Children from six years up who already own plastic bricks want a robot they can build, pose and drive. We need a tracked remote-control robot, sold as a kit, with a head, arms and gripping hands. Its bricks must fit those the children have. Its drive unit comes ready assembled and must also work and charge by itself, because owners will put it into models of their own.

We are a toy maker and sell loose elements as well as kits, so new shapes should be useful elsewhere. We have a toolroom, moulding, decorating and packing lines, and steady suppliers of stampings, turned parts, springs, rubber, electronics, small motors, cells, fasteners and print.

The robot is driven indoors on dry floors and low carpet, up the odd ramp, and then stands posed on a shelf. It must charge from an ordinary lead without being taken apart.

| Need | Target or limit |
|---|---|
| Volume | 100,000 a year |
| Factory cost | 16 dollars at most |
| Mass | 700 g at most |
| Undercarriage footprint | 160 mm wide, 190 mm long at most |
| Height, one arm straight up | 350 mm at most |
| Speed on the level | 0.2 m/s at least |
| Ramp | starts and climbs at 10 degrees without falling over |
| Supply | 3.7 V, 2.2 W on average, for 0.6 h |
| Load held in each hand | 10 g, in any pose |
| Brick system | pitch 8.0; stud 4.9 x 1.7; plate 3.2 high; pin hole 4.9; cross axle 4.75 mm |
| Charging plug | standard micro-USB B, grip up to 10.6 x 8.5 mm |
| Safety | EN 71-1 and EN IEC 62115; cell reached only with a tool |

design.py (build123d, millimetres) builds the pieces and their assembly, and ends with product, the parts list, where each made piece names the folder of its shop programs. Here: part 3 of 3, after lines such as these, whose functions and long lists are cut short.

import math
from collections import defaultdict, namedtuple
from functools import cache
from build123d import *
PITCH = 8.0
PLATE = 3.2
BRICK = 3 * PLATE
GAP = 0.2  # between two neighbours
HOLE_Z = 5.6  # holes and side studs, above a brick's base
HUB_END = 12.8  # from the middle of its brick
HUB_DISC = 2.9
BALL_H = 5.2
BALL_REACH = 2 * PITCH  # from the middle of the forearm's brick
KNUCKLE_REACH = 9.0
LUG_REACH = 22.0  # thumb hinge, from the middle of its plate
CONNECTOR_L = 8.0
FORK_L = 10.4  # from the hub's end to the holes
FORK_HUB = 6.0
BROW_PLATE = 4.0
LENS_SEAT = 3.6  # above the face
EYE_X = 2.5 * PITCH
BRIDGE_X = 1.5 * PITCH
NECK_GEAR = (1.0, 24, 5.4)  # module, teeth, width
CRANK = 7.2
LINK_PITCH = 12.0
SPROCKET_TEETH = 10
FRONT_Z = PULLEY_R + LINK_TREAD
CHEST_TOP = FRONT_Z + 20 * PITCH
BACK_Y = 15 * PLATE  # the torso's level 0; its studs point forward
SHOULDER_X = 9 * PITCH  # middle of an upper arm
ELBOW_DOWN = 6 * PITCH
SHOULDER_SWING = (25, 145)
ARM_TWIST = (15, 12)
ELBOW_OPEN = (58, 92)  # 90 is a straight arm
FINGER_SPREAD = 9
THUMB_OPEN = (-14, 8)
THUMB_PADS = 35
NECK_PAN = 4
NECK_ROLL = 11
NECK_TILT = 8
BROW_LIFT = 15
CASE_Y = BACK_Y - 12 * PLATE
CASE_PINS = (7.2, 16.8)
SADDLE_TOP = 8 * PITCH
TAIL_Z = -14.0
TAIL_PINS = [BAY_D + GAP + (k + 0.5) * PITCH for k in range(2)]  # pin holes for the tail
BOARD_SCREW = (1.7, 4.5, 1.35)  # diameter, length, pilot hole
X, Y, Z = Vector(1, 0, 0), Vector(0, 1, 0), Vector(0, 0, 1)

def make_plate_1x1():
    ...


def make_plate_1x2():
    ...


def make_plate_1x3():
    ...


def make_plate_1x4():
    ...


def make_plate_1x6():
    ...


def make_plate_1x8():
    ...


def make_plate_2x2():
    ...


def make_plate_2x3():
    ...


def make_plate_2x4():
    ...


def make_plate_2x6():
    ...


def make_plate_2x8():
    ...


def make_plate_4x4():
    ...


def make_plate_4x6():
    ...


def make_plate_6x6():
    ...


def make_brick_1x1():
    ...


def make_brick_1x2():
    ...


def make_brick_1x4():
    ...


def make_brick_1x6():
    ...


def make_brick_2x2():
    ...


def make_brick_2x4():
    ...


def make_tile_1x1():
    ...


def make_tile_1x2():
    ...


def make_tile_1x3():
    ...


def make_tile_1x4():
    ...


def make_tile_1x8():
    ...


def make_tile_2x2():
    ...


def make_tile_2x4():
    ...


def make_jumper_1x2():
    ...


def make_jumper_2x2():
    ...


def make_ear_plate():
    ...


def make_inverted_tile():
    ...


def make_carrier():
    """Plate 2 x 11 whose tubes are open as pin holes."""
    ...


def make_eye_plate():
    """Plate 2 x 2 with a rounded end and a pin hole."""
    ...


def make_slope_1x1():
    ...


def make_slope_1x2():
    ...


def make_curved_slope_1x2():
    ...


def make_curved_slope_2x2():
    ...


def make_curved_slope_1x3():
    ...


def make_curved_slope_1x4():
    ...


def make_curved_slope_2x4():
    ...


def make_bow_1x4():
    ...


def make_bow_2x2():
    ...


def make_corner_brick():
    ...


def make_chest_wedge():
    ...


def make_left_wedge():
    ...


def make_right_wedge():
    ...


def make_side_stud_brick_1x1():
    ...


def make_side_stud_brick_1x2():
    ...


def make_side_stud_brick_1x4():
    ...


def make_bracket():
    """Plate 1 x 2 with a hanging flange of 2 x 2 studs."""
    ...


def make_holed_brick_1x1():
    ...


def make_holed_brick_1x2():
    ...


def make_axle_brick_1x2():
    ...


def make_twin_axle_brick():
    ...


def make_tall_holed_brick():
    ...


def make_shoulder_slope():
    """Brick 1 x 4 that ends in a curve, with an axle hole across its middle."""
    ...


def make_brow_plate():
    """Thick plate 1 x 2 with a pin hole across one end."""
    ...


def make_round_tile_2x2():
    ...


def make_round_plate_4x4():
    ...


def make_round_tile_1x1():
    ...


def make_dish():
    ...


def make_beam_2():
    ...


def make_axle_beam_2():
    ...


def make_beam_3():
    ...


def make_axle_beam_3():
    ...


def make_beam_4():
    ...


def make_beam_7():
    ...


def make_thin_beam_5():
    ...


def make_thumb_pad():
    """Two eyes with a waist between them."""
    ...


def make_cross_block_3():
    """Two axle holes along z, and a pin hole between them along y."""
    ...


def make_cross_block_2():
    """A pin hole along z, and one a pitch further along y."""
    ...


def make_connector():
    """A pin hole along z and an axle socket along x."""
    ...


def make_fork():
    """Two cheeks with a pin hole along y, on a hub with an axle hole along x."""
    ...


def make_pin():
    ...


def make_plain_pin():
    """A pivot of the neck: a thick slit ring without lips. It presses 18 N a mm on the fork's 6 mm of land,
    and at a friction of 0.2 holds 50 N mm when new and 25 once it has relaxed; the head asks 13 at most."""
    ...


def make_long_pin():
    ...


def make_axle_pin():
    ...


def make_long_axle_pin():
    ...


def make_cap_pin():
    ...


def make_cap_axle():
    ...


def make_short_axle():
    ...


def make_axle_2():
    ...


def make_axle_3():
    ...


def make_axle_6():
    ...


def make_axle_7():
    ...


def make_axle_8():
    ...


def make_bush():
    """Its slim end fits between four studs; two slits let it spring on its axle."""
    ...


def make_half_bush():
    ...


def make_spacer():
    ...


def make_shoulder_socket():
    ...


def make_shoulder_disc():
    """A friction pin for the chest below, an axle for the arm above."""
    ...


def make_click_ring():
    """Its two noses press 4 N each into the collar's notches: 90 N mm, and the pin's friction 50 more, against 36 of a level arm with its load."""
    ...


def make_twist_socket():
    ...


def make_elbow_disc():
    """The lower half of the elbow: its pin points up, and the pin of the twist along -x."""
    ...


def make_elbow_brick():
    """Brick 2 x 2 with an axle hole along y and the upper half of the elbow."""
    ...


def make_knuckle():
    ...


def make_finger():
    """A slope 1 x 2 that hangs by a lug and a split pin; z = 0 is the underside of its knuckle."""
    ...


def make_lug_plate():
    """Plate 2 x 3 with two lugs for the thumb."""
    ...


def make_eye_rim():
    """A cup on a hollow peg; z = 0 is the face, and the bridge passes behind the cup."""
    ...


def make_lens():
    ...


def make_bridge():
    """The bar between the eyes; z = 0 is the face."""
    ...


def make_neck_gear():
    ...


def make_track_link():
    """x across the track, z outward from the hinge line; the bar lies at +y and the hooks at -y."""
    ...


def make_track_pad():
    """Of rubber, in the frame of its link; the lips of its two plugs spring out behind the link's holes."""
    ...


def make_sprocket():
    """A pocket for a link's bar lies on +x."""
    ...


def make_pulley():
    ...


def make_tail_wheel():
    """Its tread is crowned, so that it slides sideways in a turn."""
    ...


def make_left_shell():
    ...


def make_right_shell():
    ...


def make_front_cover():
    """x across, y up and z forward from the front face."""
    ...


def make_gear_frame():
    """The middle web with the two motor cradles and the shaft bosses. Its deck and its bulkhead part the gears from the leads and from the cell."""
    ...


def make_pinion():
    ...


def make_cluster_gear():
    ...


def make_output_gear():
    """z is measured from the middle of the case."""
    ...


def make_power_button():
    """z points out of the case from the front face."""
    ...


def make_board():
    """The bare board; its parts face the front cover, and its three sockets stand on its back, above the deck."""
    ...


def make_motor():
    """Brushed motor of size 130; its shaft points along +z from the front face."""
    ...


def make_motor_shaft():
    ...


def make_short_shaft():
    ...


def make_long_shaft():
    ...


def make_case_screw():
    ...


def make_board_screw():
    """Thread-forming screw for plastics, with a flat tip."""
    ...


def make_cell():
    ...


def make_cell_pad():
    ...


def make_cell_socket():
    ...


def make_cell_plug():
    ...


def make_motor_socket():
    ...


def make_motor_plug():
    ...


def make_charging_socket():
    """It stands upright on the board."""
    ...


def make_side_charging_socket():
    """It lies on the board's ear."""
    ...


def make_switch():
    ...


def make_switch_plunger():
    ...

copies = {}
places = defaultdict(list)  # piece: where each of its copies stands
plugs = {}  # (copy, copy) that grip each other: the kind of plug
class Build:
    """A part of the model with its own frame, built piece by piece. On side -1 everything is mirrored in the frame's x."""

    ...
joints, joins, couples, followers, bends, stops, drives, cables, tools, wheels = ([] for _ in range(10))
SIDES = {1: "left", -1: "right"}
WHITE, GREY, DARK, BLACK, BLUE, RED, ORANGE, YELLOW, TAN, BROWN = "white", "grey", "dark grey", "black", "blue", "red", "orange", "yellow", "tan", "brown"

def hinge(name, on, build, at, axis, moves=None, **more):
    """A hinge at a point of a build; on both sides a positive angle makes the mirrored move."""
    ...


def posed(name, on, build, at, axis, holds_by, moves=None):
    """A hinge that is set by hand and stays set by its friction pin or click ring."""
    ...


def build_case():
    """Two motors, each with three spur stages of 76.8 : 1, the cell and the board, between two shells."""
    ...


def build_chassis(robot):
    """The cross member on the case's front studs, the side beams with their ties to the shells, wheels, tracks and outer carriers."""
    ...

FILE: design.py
def build_tail(robot):
    """The tall body rears at a hard start and on a slope. A wheel 55 mm behind the sprockets, 3.7 mm off the floor, then rolls
    and leaves the tracks their grip."""
    tail = robot.within("frame", (0, CASE_Y + TAIL_PINS[0], FRONT_Z + TAIL_Z))
    for back in (0, PITCH):
        tail.fit(BLACK, make_long_pin, (0, back, 0), X, Y, way=X, travel=20)
    tail.fit(BLACK, make_beam_4, (-PITCH, 1.5 * PITCH, 0), X, Y, way=-X)
    wheel = tail.beyond("tail wheel", "tail wheel", (0, 3 * PITCH, 0))
    wheel.fit(BLACK, make_axle_3, (0, 0, 0), X, Y)
    wheel.fit(BLACK, make_tail_wheel, (0, 0, 0), X, Y, way=X, travel=20)
    tail.take(wheel, X, 20)
    tail.fit(BLACK, make_beam_4, (PITCH, 1.5 * PITCH, 0), X, Y, way=X)
    hinge("tail wheel", "frame", wheel, (0, 0, 0), X)


def torso_grid(name):
    """x across, y up from the top of the chest, levels toward the front."""
    return Build(name, "frame", Location((0, BACK_Y, CHEST_TOP), (90, 0, 0)))


def build_torso():
    """Three layers of bricks, tied by plates, with side studs for the flanks and the shoulder tops."""
    t = torso_grid("torso")
    # back pack
    t.put(BLUE, make_plate_6x6, 0, -7, -7)
    t.pair(BLUE, make_brick_1x4, 2.5, -6, -6, 90)
    t.pair(BLUE, make_twin_axle_brick, 2.5, -9, -6)
    for y in (-8.5, -9.5):
        t.fit(BLACK, make_axle_7, (0, y * PITCH, HOLE_Z - 6 * PLATE), X, Y, way=X, travel=60)
        for half in t.sides():
            half.fit(YELLOW, make_half_bush, (3.25 * PITCH, y * PITCH, HOLE_Z - 6 * PLATE), X, Y)
    t.pair(BLUE, make_plate_1x2, 2.5, -5, -3, 90)
    t.put(BLUE, make_plate_2x6, 0, -5, -2)
    # back wall
    t.put(DARK, make_plate_2x8, 0, -4, -1, 90)
    t.pair(DARK, make_plate_2x6, 2, -7, -1, 90)
    t.pair(BLUE, make_plate_4x6, 4, -2, -1)
    t.put(DARK, make_plate_2x4, 0, -10, -1, 90)
    t.pair(DARK, make_plate_1x2, 1.5, -11, -1, 90)

    def chest_ring(level, colour):
        t.put(colour, make_brick_1x2, 0, -0.5, level)
        t.pair(colour, make_brick_1x4, 3, -0.5, level)
        t.pair(colour, make_side_stud_brick_1x1, 5.5, -0.5, level, 90)
        t.pair(colour, make_brick_1x1, 6.5, -0.5, level)
        t.pair(BLUE, make_brick_1x4, 5, -3.5, level)

    for level, colour in ((0, BLUE), (5, RED)):
        chest_ring(level, colour)
        t.pair(colour, make_brick_2x2, 6, -2, level)
        t.pair(DARK, make_side_stud_brick_1x2, 2.5, -5, level)
        t.pair(DARK, make_side_stud_brick_1x4, 2.5, -8, level)
        t.pair(DARK, make_side_stud_brick_1x2, 1.5, -11, level)
        t.put(DARK, make_holed_brick_1x2, 0, -11.5, level, 90)
        if level == 0:
            t.pair(ORANGE, make_plate_4x6, 4, -2, 3)
            t.put(DARK, make_plate_2x2, 0, -1, 3)
            t.pair(DARK, make_plate_2x6, 2, -7, 3, 90)
            t.put(DARK, make_plate_2x4, 0, -11, 3)
            t.pair(RED, make_plate_4x4, 5, -2, 4)
            t.put(BLUE, make_plate_2x6, 0, -1, 4)
            t.pair(DARK, make_plate_1x8, 2.5, -6, 4, 90)
            t.put(DARK, make_plate_4x4, 0, -10, 4)  # laps the waist onto the core, well behind the white plates that lap it in front
    t.pair(RED, make_plate_4x6, 4, -2, 8)
    t.put(GREY, make_plate_2x8, 0, -2, 8, 90)
    t.put(GREY, make_brick_2x4, 0, 1, 5)
    t.put(GREY, make_eye_plate, 0, 1, 4, 90)
    t.pair(GREY, make_plate_1x2, 1.5, 1, 8, 90)
    t.pair(DARK, make_plate_2x6, 2, -7, 8, 90)
    t.pair(DARK, make_brick_1x2, 1.5, -11, 8, 90)
    t.put(DARK, make_brick_1x2, 0, -10.5, 8)
    t.put(DARK, make_holed_brick_1x2, 0, -11.5, 8, 90)
    t.pair(RED, make_plate_4x4, 5, -2, 9)
    t.put(GREY, make_plate_4x4, 0, 0, 9)
    t.pair(BLUE, make_plate_1x2, 2.5, -1, 9, 90)
    for y in (-3, -6):
        t.put(DARK, make_plate_2x6, 0, y, 9)
    t.put(DARK, make_plate_2x6, 0, -9, 9)
    # front layer
    chest_ring(10, BLUE)
    t.put(DARK, make_brick_1x6, 0, -3.5, 10)
    t.pair(DARK, make_brick_2x2, 3, -2, 10)
    shoulders = [half.put(GREY, make_shoulder_socket, 6, -2, 10) for half in t.sides()]
    t.pair(DARK, make_side_stud_brick_1x4, 2.5, -6, 10)
    t.pair(DARK, make_brick_1x2, 1, -5.5, 10)
    t.put(DARK, make_brick_1x6, 0, -8.5, 10)
    t.put(DARK, make_plate_1x6, 0, -9.5, 10)
    for level in (11, 12):
        t.pair(WHITE, make_plate_2x3, 1, -10.5, level, 90)
    t.put(GREY, make_plate_2x4, 0, 1, 10)
    t.put(BLUE, make_brick_2x4, 0, 1, 11)
    # chest
    for level in (13, 14):
        t.pair(WHITE, make_plate_2x3, 6, -1.5, level, 90)
        t.pair(WHITE, make_plate_1x1, 6.5, -3.5, level)
    t.pair(WHITE, make_curved_slope_1x2, 6, -0.5, 15)
    t.pair(WHITE, make_curved_slope_2x2, 6, -2, 15)
    t.put(BLUE, make_plate_1x2, 0, -0.5, 13)
    t.pair(BLUE, make_plate_1x4, 3, -0.5, 13)
    t.put(BLUE, make_plate_1x8, 0, -0.5, 14)
    t.pair(WHITE, make_tile_1x1, 4.5, -0.5, 14)
    t.put(BLUE, make_brick_1x2, 0, -0.5, 15)
    t.pair(BLUE, make_curved_slope_1x3, 2.5, -0.5, 15)
    t.pair(BLUE, make_brick_2x4, 3, -2, 13)
    t.pair(BLUE, make_brick_2x4, 2, -2, 16)
    t.pair(BLUE, make_plate_1x2, 4.5, -2, 16, 90)
    for y in (-1.5, -2.5):
        t.pair(BLUE, make_slope_1x1, 4.5, y, 17)
    # belly
    t.pair(BLACK, make_curved_slope_1x4, 3.5, -5, 13, -90)
    for x in (1.5, 2.5):
        t.pair(BLACK, make_brick_1x2, x, -4, 13, 90)
        t.pair(BLACK, make_curved_slope_1x4, x, -7, 13, -90)
    t.pair(BLACK, make_curved_slope_1x3, 2.5, -10.5, 11, -90)
    for level in (13, 16):
        t.put(DARK, make_brick_2x2, 0, -4, level)
    t.put(GREY, make_tile_2x2, 0, -4, 19)
    t.put(BLACK, make_brick_2x4, 0, -7, 13, 90)
    t.put(BLUE, make_plate_2x2, 0, -6, 16)
    t.put(ORANGE, make_plate_2x2, 0, -8, 16)
    t.pair(WHITE, make_curved_slope_1x4, 0.5, -7, 17, -90)
    t.put(BLUE, make_plate_2x8, 0, -2, 19)
    t.pair(RED, make_chest_wedge, 2.5, -2, 20)
    t.put(WHITE, make_plate_2x2, 0, -2, 20)
    t.put(WHITE, make_bow_2x2, 0, -2, 21, 90)
    # flanks and shoulder tops, on the side studs; column 0 is the rearmost
    for half in t.sides():
        flank = lambda colour, make, x, y, column, level, along=-Y: half.fit(colour, make, (x * PITCH + level * PLATE, y * PITCH, HOLE_Z + column * PITCH), X, along)
        for level, (wide, slim) in enumerate([(make_plate_2x4, make_plate_1x2)] * 2 + [(make_tile_2x4, make_tile_1x2)]):
            flank(GREY, wide, 3, -5, 2.5, level, Z)
            flank(BLUE, slim, 3, -5, 0, level)
        for column in (0.5, 3.5):
            flank(BLACK, make_curved_slope_2x4, 3, -8, column, 0)
        flank(BLACK, make_plate_1x4, 3, -8, 2, 0)
        flank(BLACK, make_slope_1x1, 3, -6.5, 2, 1)
        flank(ORANGE, make_slope_1x1, 3, -7.5, 2, 1, Y)
        flank(ORANGE, make_round_tile_1x1, 3, -8.5, 2, 1)
        flank(BLACK, make_curved_slope_2x2, 2, -11, 0.5, 0)
        flank(DARK, make_curved_slope_2x2, 2, -11, 2.5, 0)
        half.fit(BLUE, make_left_wedge if half.side > 0 else make_right_wedge, (5.5 * PITCH, 0, HOLE_Z + 2.5 * PITCH), Y, Z)
    return t, shoulders

def build_neck(t):
    """A bearing block between two beams on the pedestal; a gear and a yoke with two pins carry the head."""
    high, deep = 2.5 * PITCH, 5 * PLATE + 1.5 * PITCH
    seat = t.beyond("neck seat", "frame", (0, high, deep))
    block_name = seat.fit(GREY, make_cross_block_3, (0, 0, 0))
    seat.fit(ORANGE, make_axle_beam_3, (0, 0, PITCH), way=Z)
    seat.fit(GREY, make_axle_beam_3, (0, 0, -PITCH), way=-Z)
    for half in seat.sides():
        half.fit(WHITE, make_cap_axle, (PITCH, 0, 1.5 * PITCH), way=Z, travel=30)
    seat.fit(TAN, make_pin, (0, 0, 1.5 * PITCH), way=Z)
    t.take(seat, Y, 30)
    t.fit(BLACK, make_cap_pin, (0, high, 4 * PLATE), -Z, way=-Z)
    t.put(WHITE, make_eye_plate, 0, 1, 14, 90)
    t.pair(WHITE, make_tile_1x1, 1.5, 0.5, 14)
    t.pair(WHITE, make_slope_1x1, 0.5, 0.5, 15, 90)

    pan = t.within("neck pan", (0, high + PITCH / 2, deep), x=-90, z=NECK_PAN)
    pivot = pan.fit(TAN, make_long_axle_pin, (0, 0, 0), way=Z)
    gear_top = FORK_HUB
    pan.fit(BLACK, make_neck_gear, (0, 0, gear_top - NECK_GEAR[2] / 2), way=Z)
    pan.fit(BLACK, make_axle_2, (CRANK, 0, PITCH), way=Z)
    yoke = pan.beyond("neck yoke", "neck pan", (0, 0, gear_top + FORK_L))
    yoke.fit(YELLOW, make_fork, (0, 0, 0), -X, Z)
    roll = yoke.within("neck roll", y=-NECK_ROLL)
    middle = roll.fit(BLACK, make_cross_block_2, (0, 0, 0), Y, Z, way=Z)
    roll_pin = yoke.fit(BLACK, make_plain_pin, (0, 0, 0), Y, X, way=Y, travel=20)
    tilt = roll.within("head", (0, 0, PITCH), x=-NECK_TILT)
    tilt.fit(BLACK, make_fork, (0, 0, 0), Z, Y, way=-Y)
    tilt_pin = tilt.fit(BLACK, make_plain_pin, (0, 0, 0), X, Y, way=X, travel=20)
    tilt.fit(TAN, make_axle_2, (0, -1.5 * PITCH, 0), Y, X, way=-Y)
    pan.take(yoke, Z)
    posed("neck pan", "frame", pan, (0, 0, -PITCH / 2), Z, (pivot, block_name))
    posed("neck roll", "neck pan", yoke, (0, 0, 0), Y, (roll_pin, middle))
    posed("neck tilt", "neck roll", tilt, (0, 0, 0), X, (tilt_pin, middle), "head")
    return tilt


def build_head(tilt):
    """Studs up. The rows from the front: pillars, face, two of side wall."""
    h = tilt.beyond("head", "head", (0, -3.5 * PITCH, -PLATE - HOLE_Z))
    h.put(DARK, make_plate_1x8, 0, 1.5, 0)
    h.pair(DARK, make_side_stud_brick_1x4, 2, 1.5, -3, -90)
    h.put(DARK, make_axle_brick_1x2, 0, 1.5, 1, 90)
    h.pair(DARK, make_plate_1x4, 3, 1.5, 1)
    h.pair(GREY, make_side_stud_brick_1x1, 4.5, 1.5, -2)
    h.pair(BLUE, make_plate_1x3, 2.5, 1.5, 2)
    h.pair(GREY, make_plate_1x3, 4.5, 2.5, 2, 90)
    h.pair(GREY, make_plate_1x2, 4.5, 3, 1, 90)
    h.pair(GREY, make_brick_1x1, 4.5, 2.5, -2)
    h.pair(GREY, make_side_stud_brick_1x1, 4.5, 3.5, -2)
    h.pair(DARK, make_plate_1x2, 4.5, 3, -3, 90)
    for x in (1.5, 2.5):
        h.pair(DARK, make_holed_brick_1x1, x, 1.5, 3, 90)
    h.pair(DARK, make_brick_1x1, 3.5, 1.5, 3)
    h.put(DARK, make_brick_1x2, 0, 1.5, 4)
    for y in (1.5, 3.5):
        h.pair(WHITE, make_side_stud_brick_1x1, 4.5, y, 3)
    h.pair(WHITE, make_brick_1x1, 4.5, 2.5, 3)
    h.pair(DARK, make_plate_1x3, 2.5, 1.5, 6)
    h.pair(WHITE, make_brick_1x2, 4.5, 1, 6, 90)
    for level in (3, 0):
        h.pair(WHITE, make_brick_1x1, 4.5, 0.5, level)
    h.pair(WHITE, make_plate_1x1, 4.5, 0.5, -1)
    h.pair(GREY, make_brick_1x1, 4.5, 2.5, 6)
    h.pair(GREY, make_side_stud_brick_1x1, 4.5, 3.5, 6)
    h.put(DARK, make_brick_1x2, 0, 1.5, 7)
    h.pair(DARK, make_holed_brick_1x1, 1.5, 1.5, 7, 90)
    h.pair(DARK, make_brick_1x2, 3, 1.5, 7)
    for y, colour in ((0.5, WHITE), (1.5, BLUE), (2.5, GREY), (3.5, GREY)):
        h.pair(colour, make_corner_brick, 4.5, y, 9)
    h.put(DARK, make_plate_2x8, 0, 1, 10)
    h.pair(WHITE, make_plate_1x4, 2, 0.5, 11)
    h.pair(WHITE, make_plate_2x4, 2, 2, 11)
    h.put(DARK, make_plate_2x8, 0, 3, 10)
    h.pair(WHITE, make_plate_1x4, 2, 3.5, 11)
    for y in (0.5, 1.5, 2.5, 3.5):
        h.put(WHITE, make_tile_1x8, 0, y, 12)
    h.pair(GREY, make_brick_1x4, 2, 3.5, 7)
    h.put(GREY, make_plate_1x8, 0, 3.5, 6)
    # chin, bridge and eyes
    chin, eyes = HOLE_Z - BRICK, HOLE_Z + BRICK
    h.fit(WHITE, make_plate_1x8, (0, PITCH, chin), -Y, X)
    h.fit(WHITE, make_bridge, (0, PITCH, eyes), -Y, X)
    for half in h.sides():
        half.fit(WHITE, make_tile_1x3, (2.5 * PITCH, PITCH - PLATE, chin), -Y, X)
        half.fit(DARK, make_eye_rim, (EYE_X, PITCH, eyes), -Y, X)
        half.fit("", make_lens, (EYE_X, PITCH - LENS_SEAT, eyes), -Y, X, way=-Y)
        # ears
        lowest = HOLE_Z - 2 * PLATE
        half.fit(GREY, make_plate_1x4, (5 * PITCH, 1.5 * PITCH, lowest + 1.5 * PITCH), X, Z)
        half.fit(BLUE, make_ear_plate, (5 * PITCH + PLATE, 1.5 * PITCH, lowest + 1.5 * PITCH), X, Z)
        half.fit(GREY, make_tile_1x3, (5 * PITCH, 3.5 * PITCH, lowest + PITCH), X, Z)
        half.fit(ORANGE, make_round_tile_1x1, (5 * PITCH, 3.5 * PITCH, HOLE_Z + 6 * PLATE), X, Z)
        # brow
        name, pivot = f"{SIDES[half.side]} brow", Vector(BRIDGE_X, PITCH / 2, HOLE_Z + 7 * PLATE)
        pin = half.fit(WHITE, make_long_pin, pivot, Y, Z, way=-Y)
        half.fit(DARK, make_spacer, pivot, Y, X, way=-Y, travel=20)
        brow = half.within(name, pivot - Y * PITCH, y=-BROW_LIFT)
        plate = brow.fit(BLACK, make_brow_plate, (PITCH / 2, 0, 0), way=-Y)
        brow.fit(ORANGE, make_tile_1x4, (1.5 * PITCH, 0, BROW_PLATE))
        posed(name, "head", brow, (0, 0, 0), -Y, (pin, plate))
    return h


def build_forearm(elbow, name):
    """x across with the elbow on -x, y back from the rear end, levels toward the back of the hand."""
    f = elbow.beyond(f"{name} forearm", f"{name} forearm", (BALL_REACH, PITCH, 4 * PLATE - HOLE_Z))
    f.put(DARK, make_plate_2x4, 0, -2, -5, 90)
    f.put(DARK, make_inverted_tile, 0, -1, -6, 90)
    ball = f.put(BLUE, make_elbow_brick, 0, -1, -4, 180)
    f.fit(BROWN, make_axle_2, (0, -1, HOLE_Z - 4 * PLATE), Y, X, way=Y)
    f.pair(BLACK, make_holed_brick_1x2, 0.5, -3, -4)
    lugs = f.put(DARK, make_lug_plate, 0, -4.5, -6, -90)
    f.pair(BLACK, make_side_stud_brick_1x2, 0.5, -5, -5)
    f.put(BLACK, make_plate_2x2, 0, -5, -2)
    for level, colour in ((-7, BLUE), (-8, BLACK), (-9, ORANGE)):
        f.put(colour, make_plate_2x2, 0, -5, level)
    f.put(WHITE, make_tile_1x2, -0.5, -1, -1, 90)
    f.put(BLUE, make_plate_1x1, -0.5, -2.5, -1)
    f.put(GREY, make_tile_1x3, 0.5, -1.5, -1, 90)
    f.put(DARK, make_plate_2x2, 0, -4, -1)
    f.put(DARK, make_plate_2x3, 0, -6.5, -1, 90)
    f.put(BLUE, make_curved_slope_2x2, 0, -4, 0, 90)
    f.put(BLUE, make_plate_2x2, 0, -6, 0)
    f.put(BLUE, make_jumper_2x2, 0, -6, 1)
    stud_z = HOLE_Z - 5 * PLATE
    for half, finger in zip(f.sides(), ("outer", "inner")):
        cheek = half.beyond(f"{name} {finger} cheek", f.body, (PITCH, -5 * PITCH, stud_z))
        cheek.fit(BLACK, make_plate_2x3, (0, 0, -PITCH), X, Z)
        cheek.fit(BLUE, make_curved_slope_2x2, (PLATE, 0, PITCH / 2), X, Z)
        cheek.fit(ORANGE, make_plate_1x2, (0, 0, PITCH), X, Y)
        cheek.fit(BLUE, make_plate_2x2, (PLATE, 0, -1.5 * PITCH), X, Z)
        cheek.fit(ORANGE, make_round_tile_2x2, (2 * PLATE, 0, -1.5 * PITCH), X, Z)
        half.take(cheek, X, 12)
        knuckle = half.put(WHITE, make_knuckle, 0.5, -7.5, 0, -90)
        half.put(ORANGE, make_round_tile_1x1, 0.5, -7.5, 1)
        tip = half.within(f"{name} {finger} finger", (PITCH / 2, -7.5 * PITCH - KNUCKLE_REACH, 0), z=FINGER_SPREAD)
        posed(tip.body, f.body, tip, (0, 0, PLATE / 2), Z, (tip.fit(BLUE, make_finger, (0, 0, 0), Z, -Y, way=Z), knuckle))
    root = (0, -4.5 * PITCH - LUG_REACH, -5.5 * PLATE)
    thumb = f.beyond(f"{name} thumb", f"{name} thumb", root, x=THUMB_OPEN[f.side < 0])
    barrel = thumb.fit(BLACK, make_connector, (0, 0, 0), X, -Y)
    middle = CONNECTOR_L + PITCH / 4
    thumb.fit(BLACK, make_short_axle, (0, -middle, 0), Y, X, way=-Y)
    thumb.fit(YELLOW, make_half_bush, (0, -middle, 0), Y, X, way=-Y)
    thumb.fit(WHITE, make_connector, (0, -2 * middle, 0), X, Y, way=-Y)
    pads = thumb.within(thumb.body, (0, -2 * middle, 0), x=-THUMB_PADS)
    pads.fit(BLACK, make_long_pin, (0, 0, 0), X, Y, way=X, travel=20)
    for half in pads.sides():
        half.fit(BLACK, make_thumb_pad, (PITCH, -PITCH / 2, 0), X, Y, way=X)
    f.take(thumb, -Z, 20)
    caps = [half.fit(YELLOW, make_cap_pin, Vector(root) + X * (PITCH - GAP / 2), X, Y, way=X) for half in f.sides()]
    posed(thumb.body, f.body, thumb, (0, 0, 0), X, (caps[0], barrel))
    tools.append({"on": lugs, "at": list(f.point((0, -10 * PITCH, -3 * PLATE))), "payload_kg": 0.01})
    return f, ball


def build_arm(t, socket):
    """x outward, y up the arm from the shoulder, levels toward the front."""
    name, pose = SIDES[t.side], t.side < 0
    axis_z = PLATE + HOLE_Z
    swung = t.beyond("", "", (SHOULDER_X, -2 * PITCH, 10 * PLATE + HOLE_Z), x=-SHOULDER_SWING[pose])
    a = swung.beyond(f"{name} arm", f"{name} upper arm", (0, 0, -axis_z))
    a.put(BLACK, make_plate_2x4, 0, -2, 0, 90)
    a.put(BLACK, make_plate_1x2, 0.5, -2, -1, 90)
    a.pair(BLACK, make_shoulder_slope, 0.5, 0, 1, 90)
    twist_socket = a.put(GREY, make_twist_socket, 0, -3, 1, -90)
    a.put(BLUE, make_plate_2x4, 0, -2, 4, 90)
    a.put(RED, make_bracket, 0.5, -2, 5)
    a.put(BLUE, make_plate_1x4, -0.5, -2, 5, 90)
    for y in (-0.5, -3.5):
        a.put(BLUE, make_plate_1x1, 0.5, y, 5)
    a.pair(BLUE, make_bow_1x4, 0.5, -2, 6, 90)
    flange = PITCH + PLATE / 2
    a.fit(BLUE, make_plate_2x3, (flange, -2 * PITCH, 6 * PLATE - 1.5 * PITCH), X, Z)
    a.fit(ORANGE, make_round_tile_2x2, (flange + PLATE, -2 * PITCH, 6 * PLATE - PITCH), X, Z)
    a.fit(BLACK, make_pin, (-PITCH, -3 * PITCH, axis_z), X, Y, way=-X)
    a.fit(GREY, make_beam_3, (-1.5 * PITCH + 0.1, -3 * PITCH, axis_z), X, Y, way=-X)
    a.fit(ORANGE, make_cap_pin, (-2 * PITCH + GAP, -4 * PITCH, axis_z), -X, Y, way=-X)
    a.fit(WHITE, make_shoulder_disc, (-PITCH - 0.1 - HUB_DISC, 0, axis_z), X, Y, way=-X, travel=25)
    collar = t.within(a.body, (SHOULDER_X, -2 * PITCH, 10 * PLATE + HOLE_Z), x=-SHOULDER_SWING[pose])
    ring = collar.fit("", make_click_ring, (6 * PITCH + HUB_END - SHOULDER_X, 0, 0), X, Y, way=X)
    bends.append([ring, socket])
    twist = a.within(f"{name} elbow disc", (0, -ELBOW_DOWN, axis_z), y=ARM_TWIST[pose])
    elbow_disc = twist.fit(BLACK, make_elbow_disc, (0, 0, 0), Z, -Y, way=-Y, travel=15)
    posed(f"{name} shoulder", "frame", a, (-2 * PITCH, 0, axis_z), -X, (ring, socket), a.body)
    posed(f"{name} arm twist", a.body, twist, (0, 1.5 * PITCH, 0), Y, (elbow_disc, twist_socket), twist.body)
    forearm, ball = build_forearm(twist.within(twist.body, z=ELBOW_OPEN[pose] - 90), name)
    twist.take(forearm, Z, 45)
    posed(f"{name} elbow", twist.body, twist, (0, 0, BALL_H / 2), Z, (elbow_disc, ball), forearm.body)
    return a


def build_robot():
    robot = Build("robot", "frame", Location())
    robot.take(build_case(), Z)
    build_tail(robot)
    build_chassis(robot)
    for y in CASE_PINS:
        robot.fit(BLACK, make_pin, (0, CASE_Y + y, FRONT_Z + SADDLE_TOP), way=Z)
    torso, shoulders = build_torso()
    tilt = build_neck(torso)
    robot.take(torso, Z)
    # the plates that tie the torso to the case
    waist = torso_grid("robot")
    waist.steps = robot.steps
    waist.put(WHITE, make_plate_2x3, 0, -13.5, 12, 90)
    waist.put(WHITE, make_plate_4x4, 0, -11, 13)
    waist.put(WHITE, make_plate_2x4, 0, -14, 13)
    for row, raised in enumerate((1, 0, 1, 0)):
        if raised:
            waist.put(GREY, make_plate_1x2, 0, -9.5 - row, 14)
        waist.put(RED, make_slope_1x2, 0, -9.5 - row, 14 + raised, -90)
    for half, socket in zip(waist.sides(), shoulders):
        half.take(build_arm(half, socket), X, 40)
    tilt.steps = robot.steps
    tilt.take(build_head(tilt), -Y, 60)
    return robot


def catches(pair):
    """Whether the lip of a split pin in this pair springs into the other's counterbore."""
    for pin, other in (pair, pair[::-1]):
        if copies[pin].make in (make_pin, make_axle_pin):
            own = copies[pin].ports[0]
            tips = [own.at + own.way * own.length] + [own.at] * (copies[pin].make is not make_axle_pin)
            return any((tip - end).length < 0.3 for tip in tips for p in copies[other].ports if p.kind == "hole" for end in (p.at, p.at + p.way * p.length))
    return False


FINISH = {WHITE: "#f2f2f2", GREY: "#a3a5a8", DARK: "#5f6164", BLACK: "#1b1c1e", BLUE: "#1f6fe0", RED: "#e8251f", ORANGE: "#f57a14", YELLOW: "#f7d01e", TAN: "#e2d3a2", BROWN: "#7a4a3c"}
ACETAL = [make_pin, make_plain_pin, make_long_pin, make_axle_pin, make_long_axle_pin, make_cap_axle, make_short_axle, make_axle_2, make_axle_3, make_axle_6, make_axle_7, make_axle_8,
          make_shoulder_disc, make_elbow_disc, make_neck_gear]
MOTOR = {"bought": "small brushed DC motor 130, 3.7 V, 13000 rpm, 1.9 A stalled, short shaft", "material": "steel"}
SWITCH = {"bought": "tactile switch 5.1 x 5.1 x 1.5, surface mount, 1.6 N", "material": "steel"}
UNCOLOURED = {
    "Left shell": {"material": "ABS", "finish": "#dcdddf plastic"},
    "Right shell": {"material": "ABS", "finish": "#dcdddf plastic"},
    "Front cover": {"material": "ABS", "finish": "#f2f2f2 plastic"},
    "Power button": {"material": "ABS", "finish": "#f2f2f2 plastic"},
    "Gear frame": {"material": "ABS", "finish": "#5f6164 plastic"},
    "Pinion": {"material": "PA6", "finish": "#e2d3a2 plastic"},
    "Cluster gear": {"material": "acetal (POM)", "finish": "#f2f2f2 plastic"},
    "Output gear": {"material": "PA6", "finish": "#f57a14 plastic"},
    "Track link": {"material": "acetal (POM)", "finish": "#1b1c1e plastic"},
    "Track pad": {"material": "rubber", "finish": "#5f6164 plastic"},
    "Click ring": {"material": "acetal (POM)", "finish": "#f2f2f2 plastic", "flexible": True},
    "Lens": {"material": "PC", "finish": "#19c3d6 plastic"},
    "Board": {"material": "FR4", "finish": "green plastic"},
    "Motor": MOTOR | {"finish": "zinc steel", "grams": 16.6},
    "Motor shaft": MOTOR | {"finish": "steel", "grams": 0.3},
    "Switch": SWITCH | {"finish": "steel", "grams": 0.1},
    "Switch plunger": SWITCH | {"finish": "brass", "grams": 0.02},
    "Cell": {"bought": "lithium polymer pouch cell 802030, 3.7 V, 400 mAh, 10 C, with leads and a protection board that cuts off at 4 A, by voltage and by its own thermistor", "material": "cell in aluminium foil", "finish": "aluminium", "grams": 9.6},
    "Charging socket": {"bought": "upright micro-USB B socket Molex 105133-0001", "material": "steel", "finish": "steel", "grams": 0.2},
    "Side charging socket": {"bought": "right-angle micro-USB B socket Molex 105017-0001, with four through-hole legs", "material": "steel", "finish": "steel", "grams": 0.2},
    "Cell socket": {"bought": "board socket JST B2B-XH-A, two poles, 3 A", "material": "PA6", "finish": "white plastic", "grams": 0.2},
    "Cell plug": {"bought": "keyed crimp plug JST XHP-2, two poles, 3 A", "material": "PA6", "finish": "white plastic", "grams": 0.2},
    "Motor socket": {"bought": "board socket JST B2B-PH-K, two poles, 2 A", "material": "PA6", "finish": "white plastic", "grams": 0.1},
    "Motor plug": {"bought": "keyed crimp plug JST PHR-2, two poles, 2 A", "material": "PA6", "finish": "white plastic", "grams": 0.1},
    "Cell pad": {"bought": "double-sided foam tape 20 x 12 x 0.5", "material": "foam", "finish": "white foam", "grams": 0.05},
    "Short shaft": {"bought": "ISO2338 2x14"},
    "Long shaft": {"bought": "ISO2338 2x28"},
    "Case screw": {"bought": "TAPPING 2.2x9.5"},
    "Board screw": {"bought": "pan head thread-forming screw for plastics PB 1.7 x 4.5", "material": "steel", "finish": "zinc steel",
                    "threads": [{"male": True, "d": BOARD_SCREW[0], "pitch": -0.64, "from": [0, 0, 0], "to": [0, 0, -BOARD_SCREW[1]]}]},
}


def piece_entry(copy):
    folder = copy.make.__name__[5:]
    if copy.piece in UNCOLOURED:
        return UNCOLOURED[copy.piece] | ({} if "bought" in UNCOLOURED[copy.piece] else {"folder": folder})
    colour = copy.piece[: -len(folder) - 1].lower()
    return {"folder": folder, "material": "acetal (POM)" if copy.make in ACETAL else "ABS", "finish": f"{FINISH[colour]} plastic"}


def driven(way):
    """Both sprockets turn as far as carries the robot this way ahead."""
    return {f"{name} track": 360 * way / (SPROCKET_TEETH * LINK_PITCH) for name in SIDES.values()}


if __name__ == "__main__":
    robot = build_robot()
    assembly = Compound(children=[
        *[at * make_plate_1x1() for at in places["Blue plate 1x1"]],  # Blue plate 1x1
        *[at * make_plate_1x1() for at in places["White plate 1x1"]],  # White plate 1x1
        *[at * make_plate_1x2() for at in places["Black plate 1x2"]],  # Black plate 1x2
        *[at * make_plate_1x2() for at in places["Blue plate 1x2"]],  # Blue plate 1x2
        *[at * make_plate_1x2() for at in places["Dark grey plate 1x2"]],  # Dark grey plate 1x2
        *[at * make_plate_1x2() for at in places["Grey plate 1x2"]],  # Grey plate 1x2
        *[at * make_plate_1x2() for at in places["Orange plate 1x2"]],  # Orange plate 1x2
        *[at * make_plate_1x3() for at in places["Blue plate 1x3"]],  # Blue plate 1x3
        *[at * make_plate_1x3() for at in places["Dark grey plate 1x3"]],  # Dark grey plate 1x3
        *[at * make_plate_1x3() for at in places["Grey plate 1x3"]],  # Grey plate 1x3
        *[at * make_plate_1x4() for at in places["Black plate 1x4"]],  # Black plate 1x4
        *[at * make_plate_1x4() for at in places["Blue plate 1x4"]],  # Blue plate 1x4
        *[at * make_plate_1x4() for at in places["Dark grey plate 1x4"]],  # Dark grey plate 1x4
        *[at * make_plate_1x4() for at in places["Grey plate 1x4"]],  # Grey plate 1x4
        *[at * make_plate_1x4() for at in places["White plate 1x4"]],  # White plate 1x4
        *[at * make_plate_1x6() for at in places["Dark grey plate 1x6"]],  # Dark grey plate 1x6
        *[at * make_plate_1x8() for at in places["Blue plate 1x8"]],  # Blue plate 1x8
        *[at * make_plate_1x8() for at in places["Dark grey plate 1x8"]],  # Dark grey plate 1x8
        *[at * make_plate_1x8() for at in places["Grey plate 1x8"]],  # Grey plate 1x8
        *[at * make_plate_1x8() for at in places["White plate 1x8"]],  # White plate 1x8
        *[at * make_plate_2x2() for at in places["Black plate 2x2"]],  # Black plate 2x2
        *[at * make_plate_2x2() for at in places["Blue plate 2x2"]],  # Blue plate 2x2
        *[at * make_plate_2x2() for at in places["Dark grey plate 2x2"]],  # Dark grey plate 2x2
        *[at * make_plate_2x2() for at in places["Orange plate 2x2"]],  # Orange plate 2x2
        *[at * make_plate_2x2() for at in places["White plate 2x2"]],  # White plate 2x2
        *[at * make_plate_2x3() for at in places["Black plate 2x3"]],  # Black plate 2x3
        *[at * make_plate_2x3() for at in places["Blue plate 2x3"]],  # Blue plate 2x3
        *[at * make_plate_2x3() for at in places["Dark grey plate 2x3"]],  # Dark grey plate 2x3
        *[at * make_plate_2x3() for at in places["White plate 2x3"]],  # White plate 2x3
        *[at * make_plate_2x4() for at in places["Black plate 2x4"]],  # Black plate 2x4
        *[at * make_plate_2x4() for at in places["Blue plate 2x4"]],  # Blue plate 2x4
        *[at * make_plate_2x4() for at in places["Dark grey plate 2x4"]],  # Dark grey plate 2x4
        *[at * make_plate_2x4() for at in places["Grey plate 2x4"]],  # Grey plate 2x4
        *[at * make_plate_2x4() for at in places["Orange plate 2x4"]],  # Orange plate 2x4
        *[at * make_plate_2x4() for at in places["White plate 2x4"]],  # White plate 2x4
        *[at * make_plate_2x6() for at in places["Blue plate 2x6"]],  # Blue plate 2x6
        *[at * make_plate_2x6() for at in places["Dark grey plate 2x6"]],  # Dark grey plate 2x6
        *[at * make_plate_2x6() for at in places["Orange plate 2x6"]],  # Orange plate 2x6
        *[at * make_plate_2x8() for at in places["Blue plate 2x8"]],  # Blue plate 2x8
        *[at * make_plate_2x8() for at in places["Dark grey plate 2x8"]],  # Dark grey plate 2x8
        *[at * make_plate_2x8() for at in places["Grey plate 2x8"]],  # Grey plate 2x8
        *[at * make_plate_4x4() for at in places["Dark grey plate 4x4"]],  # Dark grey plate 4x4
        *[at * make_plate_4x4() for at in places["Grey plate 4x4"]],  # Grey plate 4x4
        *[at * make_plate_4x4() for at in places["Red plate 4x4"]],  # Red plate 4x4
        *[at * make_plate_4x4() for at in places["White plate 4x4"]],  # White plate 4x4
        *[at * make_plate_4x6() for at in places["Blue plate 4x6"]],  # Blue plate 4x6
        *[at * make_plate_4x6() for at in places["Orange plate 4x6"]],  # Orange plate 4x6
        *[at * make_plate_4x6() for at in places["Red plate 4x6"]],  # Red plate 4x6
        *[at * make_plate_6x6() for at in places["Blue plate 6x6"]],  # Blue plate 6x6
        *[at * make_brick_1x1() for at in places["Blue brick 1x1"]],  # Blue brick 1x1
        *[at * make_brick_1x1() for at in places["Dark grey brick 1x1"]],  # Dark grey brick 1x1
        *[at * make_brick_1x1() for at in places["Grey brick 1x1"]],  # Grey brick 1x1
        *[at * make_brick_1x1() for at in places["Red brick 1x1"]],  # Red brick 1x1
        *[at * make_brick_1x1() for at in places["White brick 1x1"]],  # White brick 1x1
        *[at * make_brick_1x2() for at in places["Black brick 1x2"]],  # Black brick 1x2
        *[at * make_brick_1x2() for at in places["Blue brick 1x2"]],  # Blue brick 1x2
        *[at * make_brick_1x2() for at in places["Dark grey brick 1x2"]],  # Dark grey brick 1x2
        *[at * make_brick_1x2() for at in places["Red brick 1x2"]],  # Red brick 1x2
        *[at * make_brick_1x2() for at in places["White brick 1x2"]],  # White brick 1x2
        *[at * make_brick_1x4() for at in places["Blue brick 1x4"]],  # Blue brick 1x4
        *[at * make_brick_1x4() for at in places["Grey brick 1x4"]],  # Grey brick 1x4
        *[at * make_brick_1x4() for at in places["Red brick 1x4"]],  # Red brick 1x4
        *[at * make_brick_1x6() for at in places["Dark grey brick 1x6"]],  # Dark grey brick 1x6
        *[at * make_brick_2x2() for at in places["Blue brick 2x2"]],  # Blue brick 2x2
        *[at * make_brick_2x2() for at in places["Dark grey brick 2x2"]],  # Dark grey brick 2x2
        *[at * make_brick_2x2() for at in places["Red brick 2x2"]],  # Red brick 2x2
        *[at * make_brick_2x4() for at in places["Black brick 2x4"]],  # Black brick 2x4
        *[at * make_brick_2x4() for at in places["Blue brick 2x4"]],  # Blue brick 2x4
        *[at * make_brick_2x4() for at in places["Grey brick 2x4"]],  # Grey brick 2x4
        *[at * make_tile_1x1() for at in places["White tile 1x1"]],  # White tile 1x1
        *[at * make_tile_1x2() for at in places["Blue tile 1x2"]],  # Blue tile 1x2
        *[at * make_tile_1x2() for at in places["Grey tile 1x2"]],  # Grey tile 1x2
        *[at * make_tile_1x2() for at in places["White tile 1x2"]],  # White tile 1x2
        *[at * make_tile_1x3() for at in places["Grey tile 1x3"]],  # Grey tile 1x3
        *[at * make_tile_1x3() for at in places["White tile 1x3"]],  # White tile 1x3
        *[at * make_tile_1x4() for at in places["Orange tile 1x4"]],  # Orange tile 1x4
        *[at * make_tile_1x8() for at in places["White tile 1x8"]],  # White tile 1x8
        *[at * make_tile_2x2() for at in places["Grey tile 2x2"]],  # Grey tile 2x2
        *[at * make_tile_2x4() for at in places["Grey tile 2x4"]],  # Grey tile 2x4
        *[at * make_jumper_1x2() for at in places["White jumper 1x2"]],  # White jumper 1x2
        *[at * make_jumper_2x2() for at in places["Blue jumper 2x2"]],  # Blue jumper 2x2
        *[at * make_ear_plate() for at in places["Blue ear plate"]],  # Blue ear plate
        *[at * make_inverted_tile() for at in places["Dark grey inverted tile"]],  # Dark grey inverted tile
        *[at * make_carrier() for at in places["Grey carrier"]],  # Grey carrier
        *[at * make_eye_plate() for at in places["Grey eye plate"]],  # Grey eye plate
        *[at * make_eye_plate() for at in places["White eye plate"]],  # White eye plate
        *[at * make_slope_1x1() for at in places["Black slope 1x1"]],  # Black slope 1x1
        *[at * make_slope_1x1() for at in places["Blue slope 1x1"]],  # Blue slope 1x1
        *[at * make_slope_1x1() for at in places["Orange slope 1x1"]],  # Orange slope 1x1
        *[at * make_slope_1x1() for at in places["White slope 1x1"]],  # White slope 1x1
        *[at * make_slope_1x2() for at in places["Red slope 1x2"]],  # Red slope 1x2
        *[at * make_curved_slope_1x2() for at in places["White curved slope 1x2"]],  # White curved slope 1x2
        *[at * make_curved_slope_2x2() for at in places["Black curved slope 2x2"]],  # Black curved slope 2x2
        *[at * make_curved_slope_2x2() for at in places["Blue curved slope 2x2"]],  # Blue curved slope 2x2
        *[at * make_curved_slope_2x2() for at in places["Dark grey curved slope 2x2"]],  # Dark grey curved slope 2x2
        *[at * make_curved_slope_2x2() for at in places["White curved slope 2x2"]],  # White curved slope 2x2
        *[at * make_curved_slope_1x3() for at in places["Black curved slope 1x3"]],  # Black curved slope 1x3
        *[at * make_curved_slope_1x3() for at in places["Blue curved slope 1x3"]],  # Blue curved slope 1x3
        *[at * make_curved_slope_1x4() for at in places["Black curved slope 1x4"]],  # Black curved slope 1x4
        *[at * make_curved_slope_1x4() for at in places["White curved slope 1x4"]],  # White curved slope 1x4
        *[at * make_curved_slope_2x4() for at in places["Black curved slope 2x4"]],  # Black curved slope 2x4
        *[at * make_bow_1x4() for at in places["Blue bow 1x4"]],  # Blue bow 1x4
        *[at * make_bow_2x2() for at in places["White bow 2x2"]],  # White bow 2x2
        *[at * make_corner_brick() for at in places["Blue corner brick"]],  # Blue corner brick
        *[at * make_corner_brick() for at in places["Grey corner brick"]],  # Grey corner brick
        *[at * make_corner_brick() for at in places["White corner brick"]],  # White corner brick
        *[at * make_chest_wedge() for at in places["Red chest wedge"]],  # Red chest wedge
        *[at * make_left_wedge() for at in places["Blue left wedge"]],  # Blue left wedge
        *[at * make_right_wedge() for at in places["Blue right wedge"]],  # Blue right wedge
        *[at * make_side_stud_brick_1x1() for at in places["Blue side stud brick 1x1"]],  # Blue side stud brick 1x1
        *[at * make_side_stud_brick_1x1() for at in places["Grey side stud brick 1x1"]],  # Grey side stud brick 1x1
        *[at * make_side_stud_brick_1x1() for at in places["Red side stud brick 1x1"]],  # Red side stud brick 1x1
        *[at * make_side_stud_brick_1x1() for at in places["White side stud brick 1x1"]],  # White side stud brick 1x1
        *[at * make_side_stud_brick_1x2() for at in places["Black side stud brick 1x2"]],  # Black side stud brick 1x2
        *[at * make_side_stud_brick_1x2() for at in places["Dark grey side stud brick 1x2"]],  # Dark grey side stud brick 1x2
        *[at * make_side_stud_brick_1x4() for at in places["Dark grey side stud brick 1x4"]],  # Dark grey side stud brick 1x4
        *[at * make_bracket() for at in places["Red bracket"]],  # Red bracket
        *[at * make_holed_brick_1x1() for at in places["Dark grey holed brick 1x1"]],  # Dark grey holed brick 1x1
        *[at * make_holed_brick_1x2() for at in places["Black holed brick 1x2"]],  # Black holed brick 1x2
        *[at * make_holed_brick_1x2() for at in places["Dark grey holed brick 1x2"]],  # Dark grey holed brick 1x2
        *[at * make_axle_brick_1x2() for at in places["Dark grey axle brick 1x2"]],  # Dark grey axle brick 1x2
        *[at * make_twin_axle_brick() for at in places["Blue twin axle brick"]],  # Blue twin axle brick
        *[at * make_tall_holed_brick() for at in places["Orange tall holed brick"]],  # Orange tall holed brick
        *[at * make_shoulder_slope() for at in places["Black shoulder slope"]],  # Black shoulder slope
        *[at * make_brow_plate() for at in places["Black brow plate"]],  # Black brow plate
        *[at * make_round_tile_2x2() for at in places["Orange round tile 2x2"]],  # Orange round tile 2x2
        *[at * make_round_plate_4x4() for at in places["Grey round plate 4x4"]],  # Grey round plate 4x4
        *[at * make_round_tile_1x1() for at in places["Orange round tile 1x1"]],  # Orange round tile 1x1
        *[at * make_dish() for at in places["White dish"]],  # White dish
        *[at * make_beam_2() for at in places["Grey beam 2"]],  # Grey beam 2
        *[at * make_axle_beam_2() for at in places["Grey axle beam 2"]],  # Grey axle beam 2
        *[at * make_beam_3() for at in places["Grey beam 3"]],  # Grey beam 3
        *[at * make_beam_3() for at in places["Orange beam 3"]],  # Orange beam 3
        *[at * make_axle_beam_3() for at in places["Grey axle beam 3"]],  # Grey axle beam 3
        *[at * make_axle_beam_3() for at in places["Orange axle beam 3"]],  # Orange axle beam 3
        *[at * make_beam_4() for at in places["Black beam 4"]],  # Black beam 4
        *[at * make_beam_7() for at in places["Orange beam 7"]],  # Orange beam 7
        *[at * make_thin_beam_5() for at in places["Orange thin beam 5"]],  # Orange thin beam 5
        *[at * make_thumb_pad() for at in places["Black thumb pad"]],  # Black thumb pad
        *[at * make_cross_block_3() for at in places["Grey cross block 3"]],  # Grey cross block 3
        *[at * make_cross_block_2() for at in places["Black cross block 2"]],  # Black cross block 2
        *[at * make_connector() for at in places["Black connector"]],  # Black connector
        *[at * make_connector() for at in places["White connector"]],  # White connector
        *[at * make_fork() for at in places["Black fork"]],  # Black fork
        *[at * make_fork() for at in places["Yellow fork"]],  # Yellow fork
        *[at * make_pin() for at in places["Black pin"]],  # Black pin
        *[at * make_pin() for at in places["Blue pin"]],  # Blue pin
        *[at * make_pin() for at in places["Tan pin"]],  # Tan pin
        *[at * make_plain_pin() for at in places["Black plain pin"]],  # Black plain pin
        *[at * make_long_pin() for at in places["Black long pin"]],  # Black long pin
        *[at * make_long_pin() for at in places["Blue long pin"]],  # Blue long pin
        *[at * make_long_pin() for at in places["White long pin"]],  # White long pin
        *[at * make_axle_pin() for at in places["Blue axle pin"]],  # Blue axle pin
        *[at * make_long_axle_pin() for at in places["Tan long axle pin"]],  # Tan long axle pin
        *[at * make_cap_pin() for at in places["Black cap pin"]],  # Black cap pin
        *[at * make_cap_pin() for at in places["Orange cap pin"]],  # Orange cap pin
        *[at * make_cap_pin() for at in places["Yellow cap pin"]],  # Yellow cap pin
        *[at * make_cap_axle() for at in places["White cap axle"]],  # White cap axle
        *[at * make_short_axle() for at in places["Black short axle"]],  # Black short axle
        *[at * make_axle_2() for at in places["Black axle 2"]],  # Black axle 2
        *[at * make_axle_2() for at in places["Brown axle 2"]],  # Brown axle 2
        *[at * make_axle_2() for at in places["Tan axle 2"]],  # Tan axle 2
        *[at * make_axle_3() for at in places["Black axle 3"]],  # Black axle 3
        *[at * make_axle_6() for at in places["Black axle 6"]],  # Black axle 6
        *[at * make_axle_7() for at in places["Black axle 7"]],  # Black axle 7
        *[at * make_axle_8() for at in places["Yellow axle 8"]],  # Yellow axle 8
        *[at * make_bush() for at in places["Orange bush"]],  # Orange bush
        *[at * make_half_bush() for at in places["Black half bush"]],  # Black half bush
        *[at * make_half_bush() for at in places["Yellow half bush"]],  # Yellow half bush
        *[at * make_spacer() for at in places["Dark grey spacer"]],  # Dark grey spacer
        *[at * make_shoulder_socket() for at in places["Grey shoulder socket"]],  # Grey shoulder socket
        *[at * make_shoulder_disc() for at in places["White shoulder disc"]],  # White shoulder disc
        *[at * make_click_ring() for at in places["Click ring"]],  # Click ring
        *[at * make_twist_socket() for at in places["Grey twist socket"]],  # Grey twist socket
        *[at * make_elbow_disc() for at in places["Black elbow disc"]],  # Black elbow disc
        *[at * make_elbow_brick() for at in places["Blue elbow brick"]],  # Blue elbow brick
        *[at * make_knuckle() for at in places["White knuckle"]],  # White knuckle
        *[at * make_finger() for at in places["Blue finger"]],  # Blue finger
        *[at * make_lug_plate() for at in places["Dark grey lug plate"]],  # Dark grey lug plate
        *[at * make_eye_rim() for at in places["Dark grey eye rim"]],  # Dark grey eye rim
        *[at * make_lens() for at in places["Lens"]],  # Lens
        *[at * make_bridge() for at in places["White bridge"]],  # White bridge
        *[at * make_neck_gear() for at in places["Black neck gear"]],  # Black neck gear
        *[at * make_track_link() for at in places["Track link"]],  # Track link
        *[at * make_track_pad() for at in places["Track pad"]],  # Track pad
        *[at * make_sprocket() for at in places["Black sprocket"]],  # Black sprocket
        *[at * make_pulley() for at in places["Blue pulley"]],  # Blue pulley
        *[at * make_tail_wheel() for at in places["Black tail wheel"]],  # Black tail wheel
        *[at * make_left_shell() for at in places["Left shell"]],  # Left shell
        *[at * make_right_shell() for at in places["Right shell"]],  # Right shell
        *[at * make_front_cover() for at in places["Front cover"]],  # Front cover
        *[at * make_gear_frame() for at in places["Gear frame"]],  # Gear frame
        *[at * make_pinion() for at in places["Pinion"]],  # Pinion
        *[at * make_cluster_gear() for at in places["Cluster gear"]],  # Cluster gear
        *[at * make_output_gear() for at in places["Output gear"]],  # Output gear
        *[at * make_power_button() for at in places["Power button"]],  # Power button
        *[at * make_board() for at in places["Board"]],  # Board
        *[at * make_motor() for at in places["Motor"]],  # Motor
        *[at * make_motor_shaft() for at in places["Motor shaft"]],  # Motor shaft
        *[at * make_short_shaft() for at in places["Short shaft"]],  # Short shaft

        *[at * make_long_shaft() for at in places["Long shaft"]],  # Long shaft
        *[at * make_case_screw() for at in places["Case screw"]],  # Case screw
        *[at * make_board_screw() for at in places["Board screw"]],  # Board screw
        *[at * make_cell() for at in places["Cell"]],  # Cell
        *[at * make_cell_pad() for at in places["Cell pad"]],  # Cell pad
        *[at * make_cell_socket() for at in places["Cell socket"]],  # Cell socket
        *[at * make_cell_plug() for at in places["Cell plug"]],  # Cell plug
        *[at * make_motor_socket() for at in places["Motor socket"]],  # Motor socket
        *[at * make_motor_plug() for at in places["Motor plug"]],  # Motor plug
        *[at * make_charging_socket() for at in places["Charging socket"]],  # Charging socket
        *[at * make_side_charging_socket() for at in places["Side charging socket"]],  # Side charging socket
        *[at * make_switch() for at in places["Switch"]],  # Switch
        *[at * make_switch_plunger() for at in places["Switch plunger"]],  # Switch plunger
    ])

    bodies = {"frame": []}
    for copy in copies.values():
        bodies.setdefault(copy.body, []).append(copy.name)
    joins += [[a, b, "snap" if catches((a, b)) else "press"] for a, b in plugs if copies[a].body == copies[b].body]

    product = {
        "name": "Tracked brick robot",
        "yearly": 100000,
        "pieces": {copy.piece: piece_entry(copy) for copy in copies.values()},
        "bodies": bodies,
        "joins": joins,
        "joints": joints,
        "stops": stops,
        "couples": couples,
        "followers": followers,
        "bends": bends,
        "drives": drives,
        "tools": tools,
        "rolls": {"along": [0, -1, 0], "wheels": wheels, "driven_by": "left idler"},
        # Electrics
        # VBUS  5 V, 0.2 A    micro-USB socket in the right flank (the built robot) or in the front (the bare case), each by a Schottky diode of 1 A to the charger MCP73832
        # VBAT  3.7 V, 3 A    protected cell, 400 mAh, 4 A; two leads to plug J1, 3 A; feeds the two motor bridges and the regulator, 2.5 A at most
        # 3V3   3.3 V, 30 mA  regulator MCP1700; feeds the radio controller and the two lamps
        # Left motor: a bridge of four 4 A MOSFETs; two leads to plug J2, 2 A. Right motor: the second bridge; two leads to plug J3, 2 A.
        # At a start, a reversal or a stall a comparator chops each bridge, by a shunt of 0.2 ohm, to 1 A from the cell (1.9 A in the motor's leads
        # for a tenth of a second at most). NOR gates work the switches, so that no state of the controller shorts the cell.
        # The controller reads both shunts and opens a bridge after a second over 0.7 A; a resettable fuse of 0.5 A in each motor's line backs it up.
        # Power button: on the controller's reset, which opens both bridges whatever the program does; each press switches on or off.
        # The motors have no holding brake and no encoder, and nothing above the case is wired.
        "cables": cables,
        "spec": {"grams": 540, "volts": 3.7, "watts": 2.2, "run_hours": 0.6},
        "show": [
            {"move": {**driven(160), "neck pan": -30, "left shoulder": 45, "left elbow": 20}, "seconds": 1.5},
            {"move": {"neck pan": 30, "neck tilt": -12, "left brow": 20, "right brow": 20, "right elbow": -30, "right thumb": 50, "left thumb": 70}, "seconds": 1.1},
            {"move": {"neck roll": 20, "right elbow": 0, "right arm twist": 40, "left arm twist": 50, "left outer finger": 25, "left inner finger": 25}, "seconds": 1.1},
            {"move": {"right shoulder": -60, "right thumb": -20, "left thumb": 0, "right outer finger": 25, "right inner finger": 25, "left brow": -20, "right brow": -20}, "seconds": 1.1},
            {"move": {**driven(0), "neck pan": 0, "neck roll": 0, "neck tilt": 0, "right shoulder": 0, "right arm twist": 0, "left arm twist": 0}, "seconds": 1.5},
        ],
        "order": robot.steps,
    }
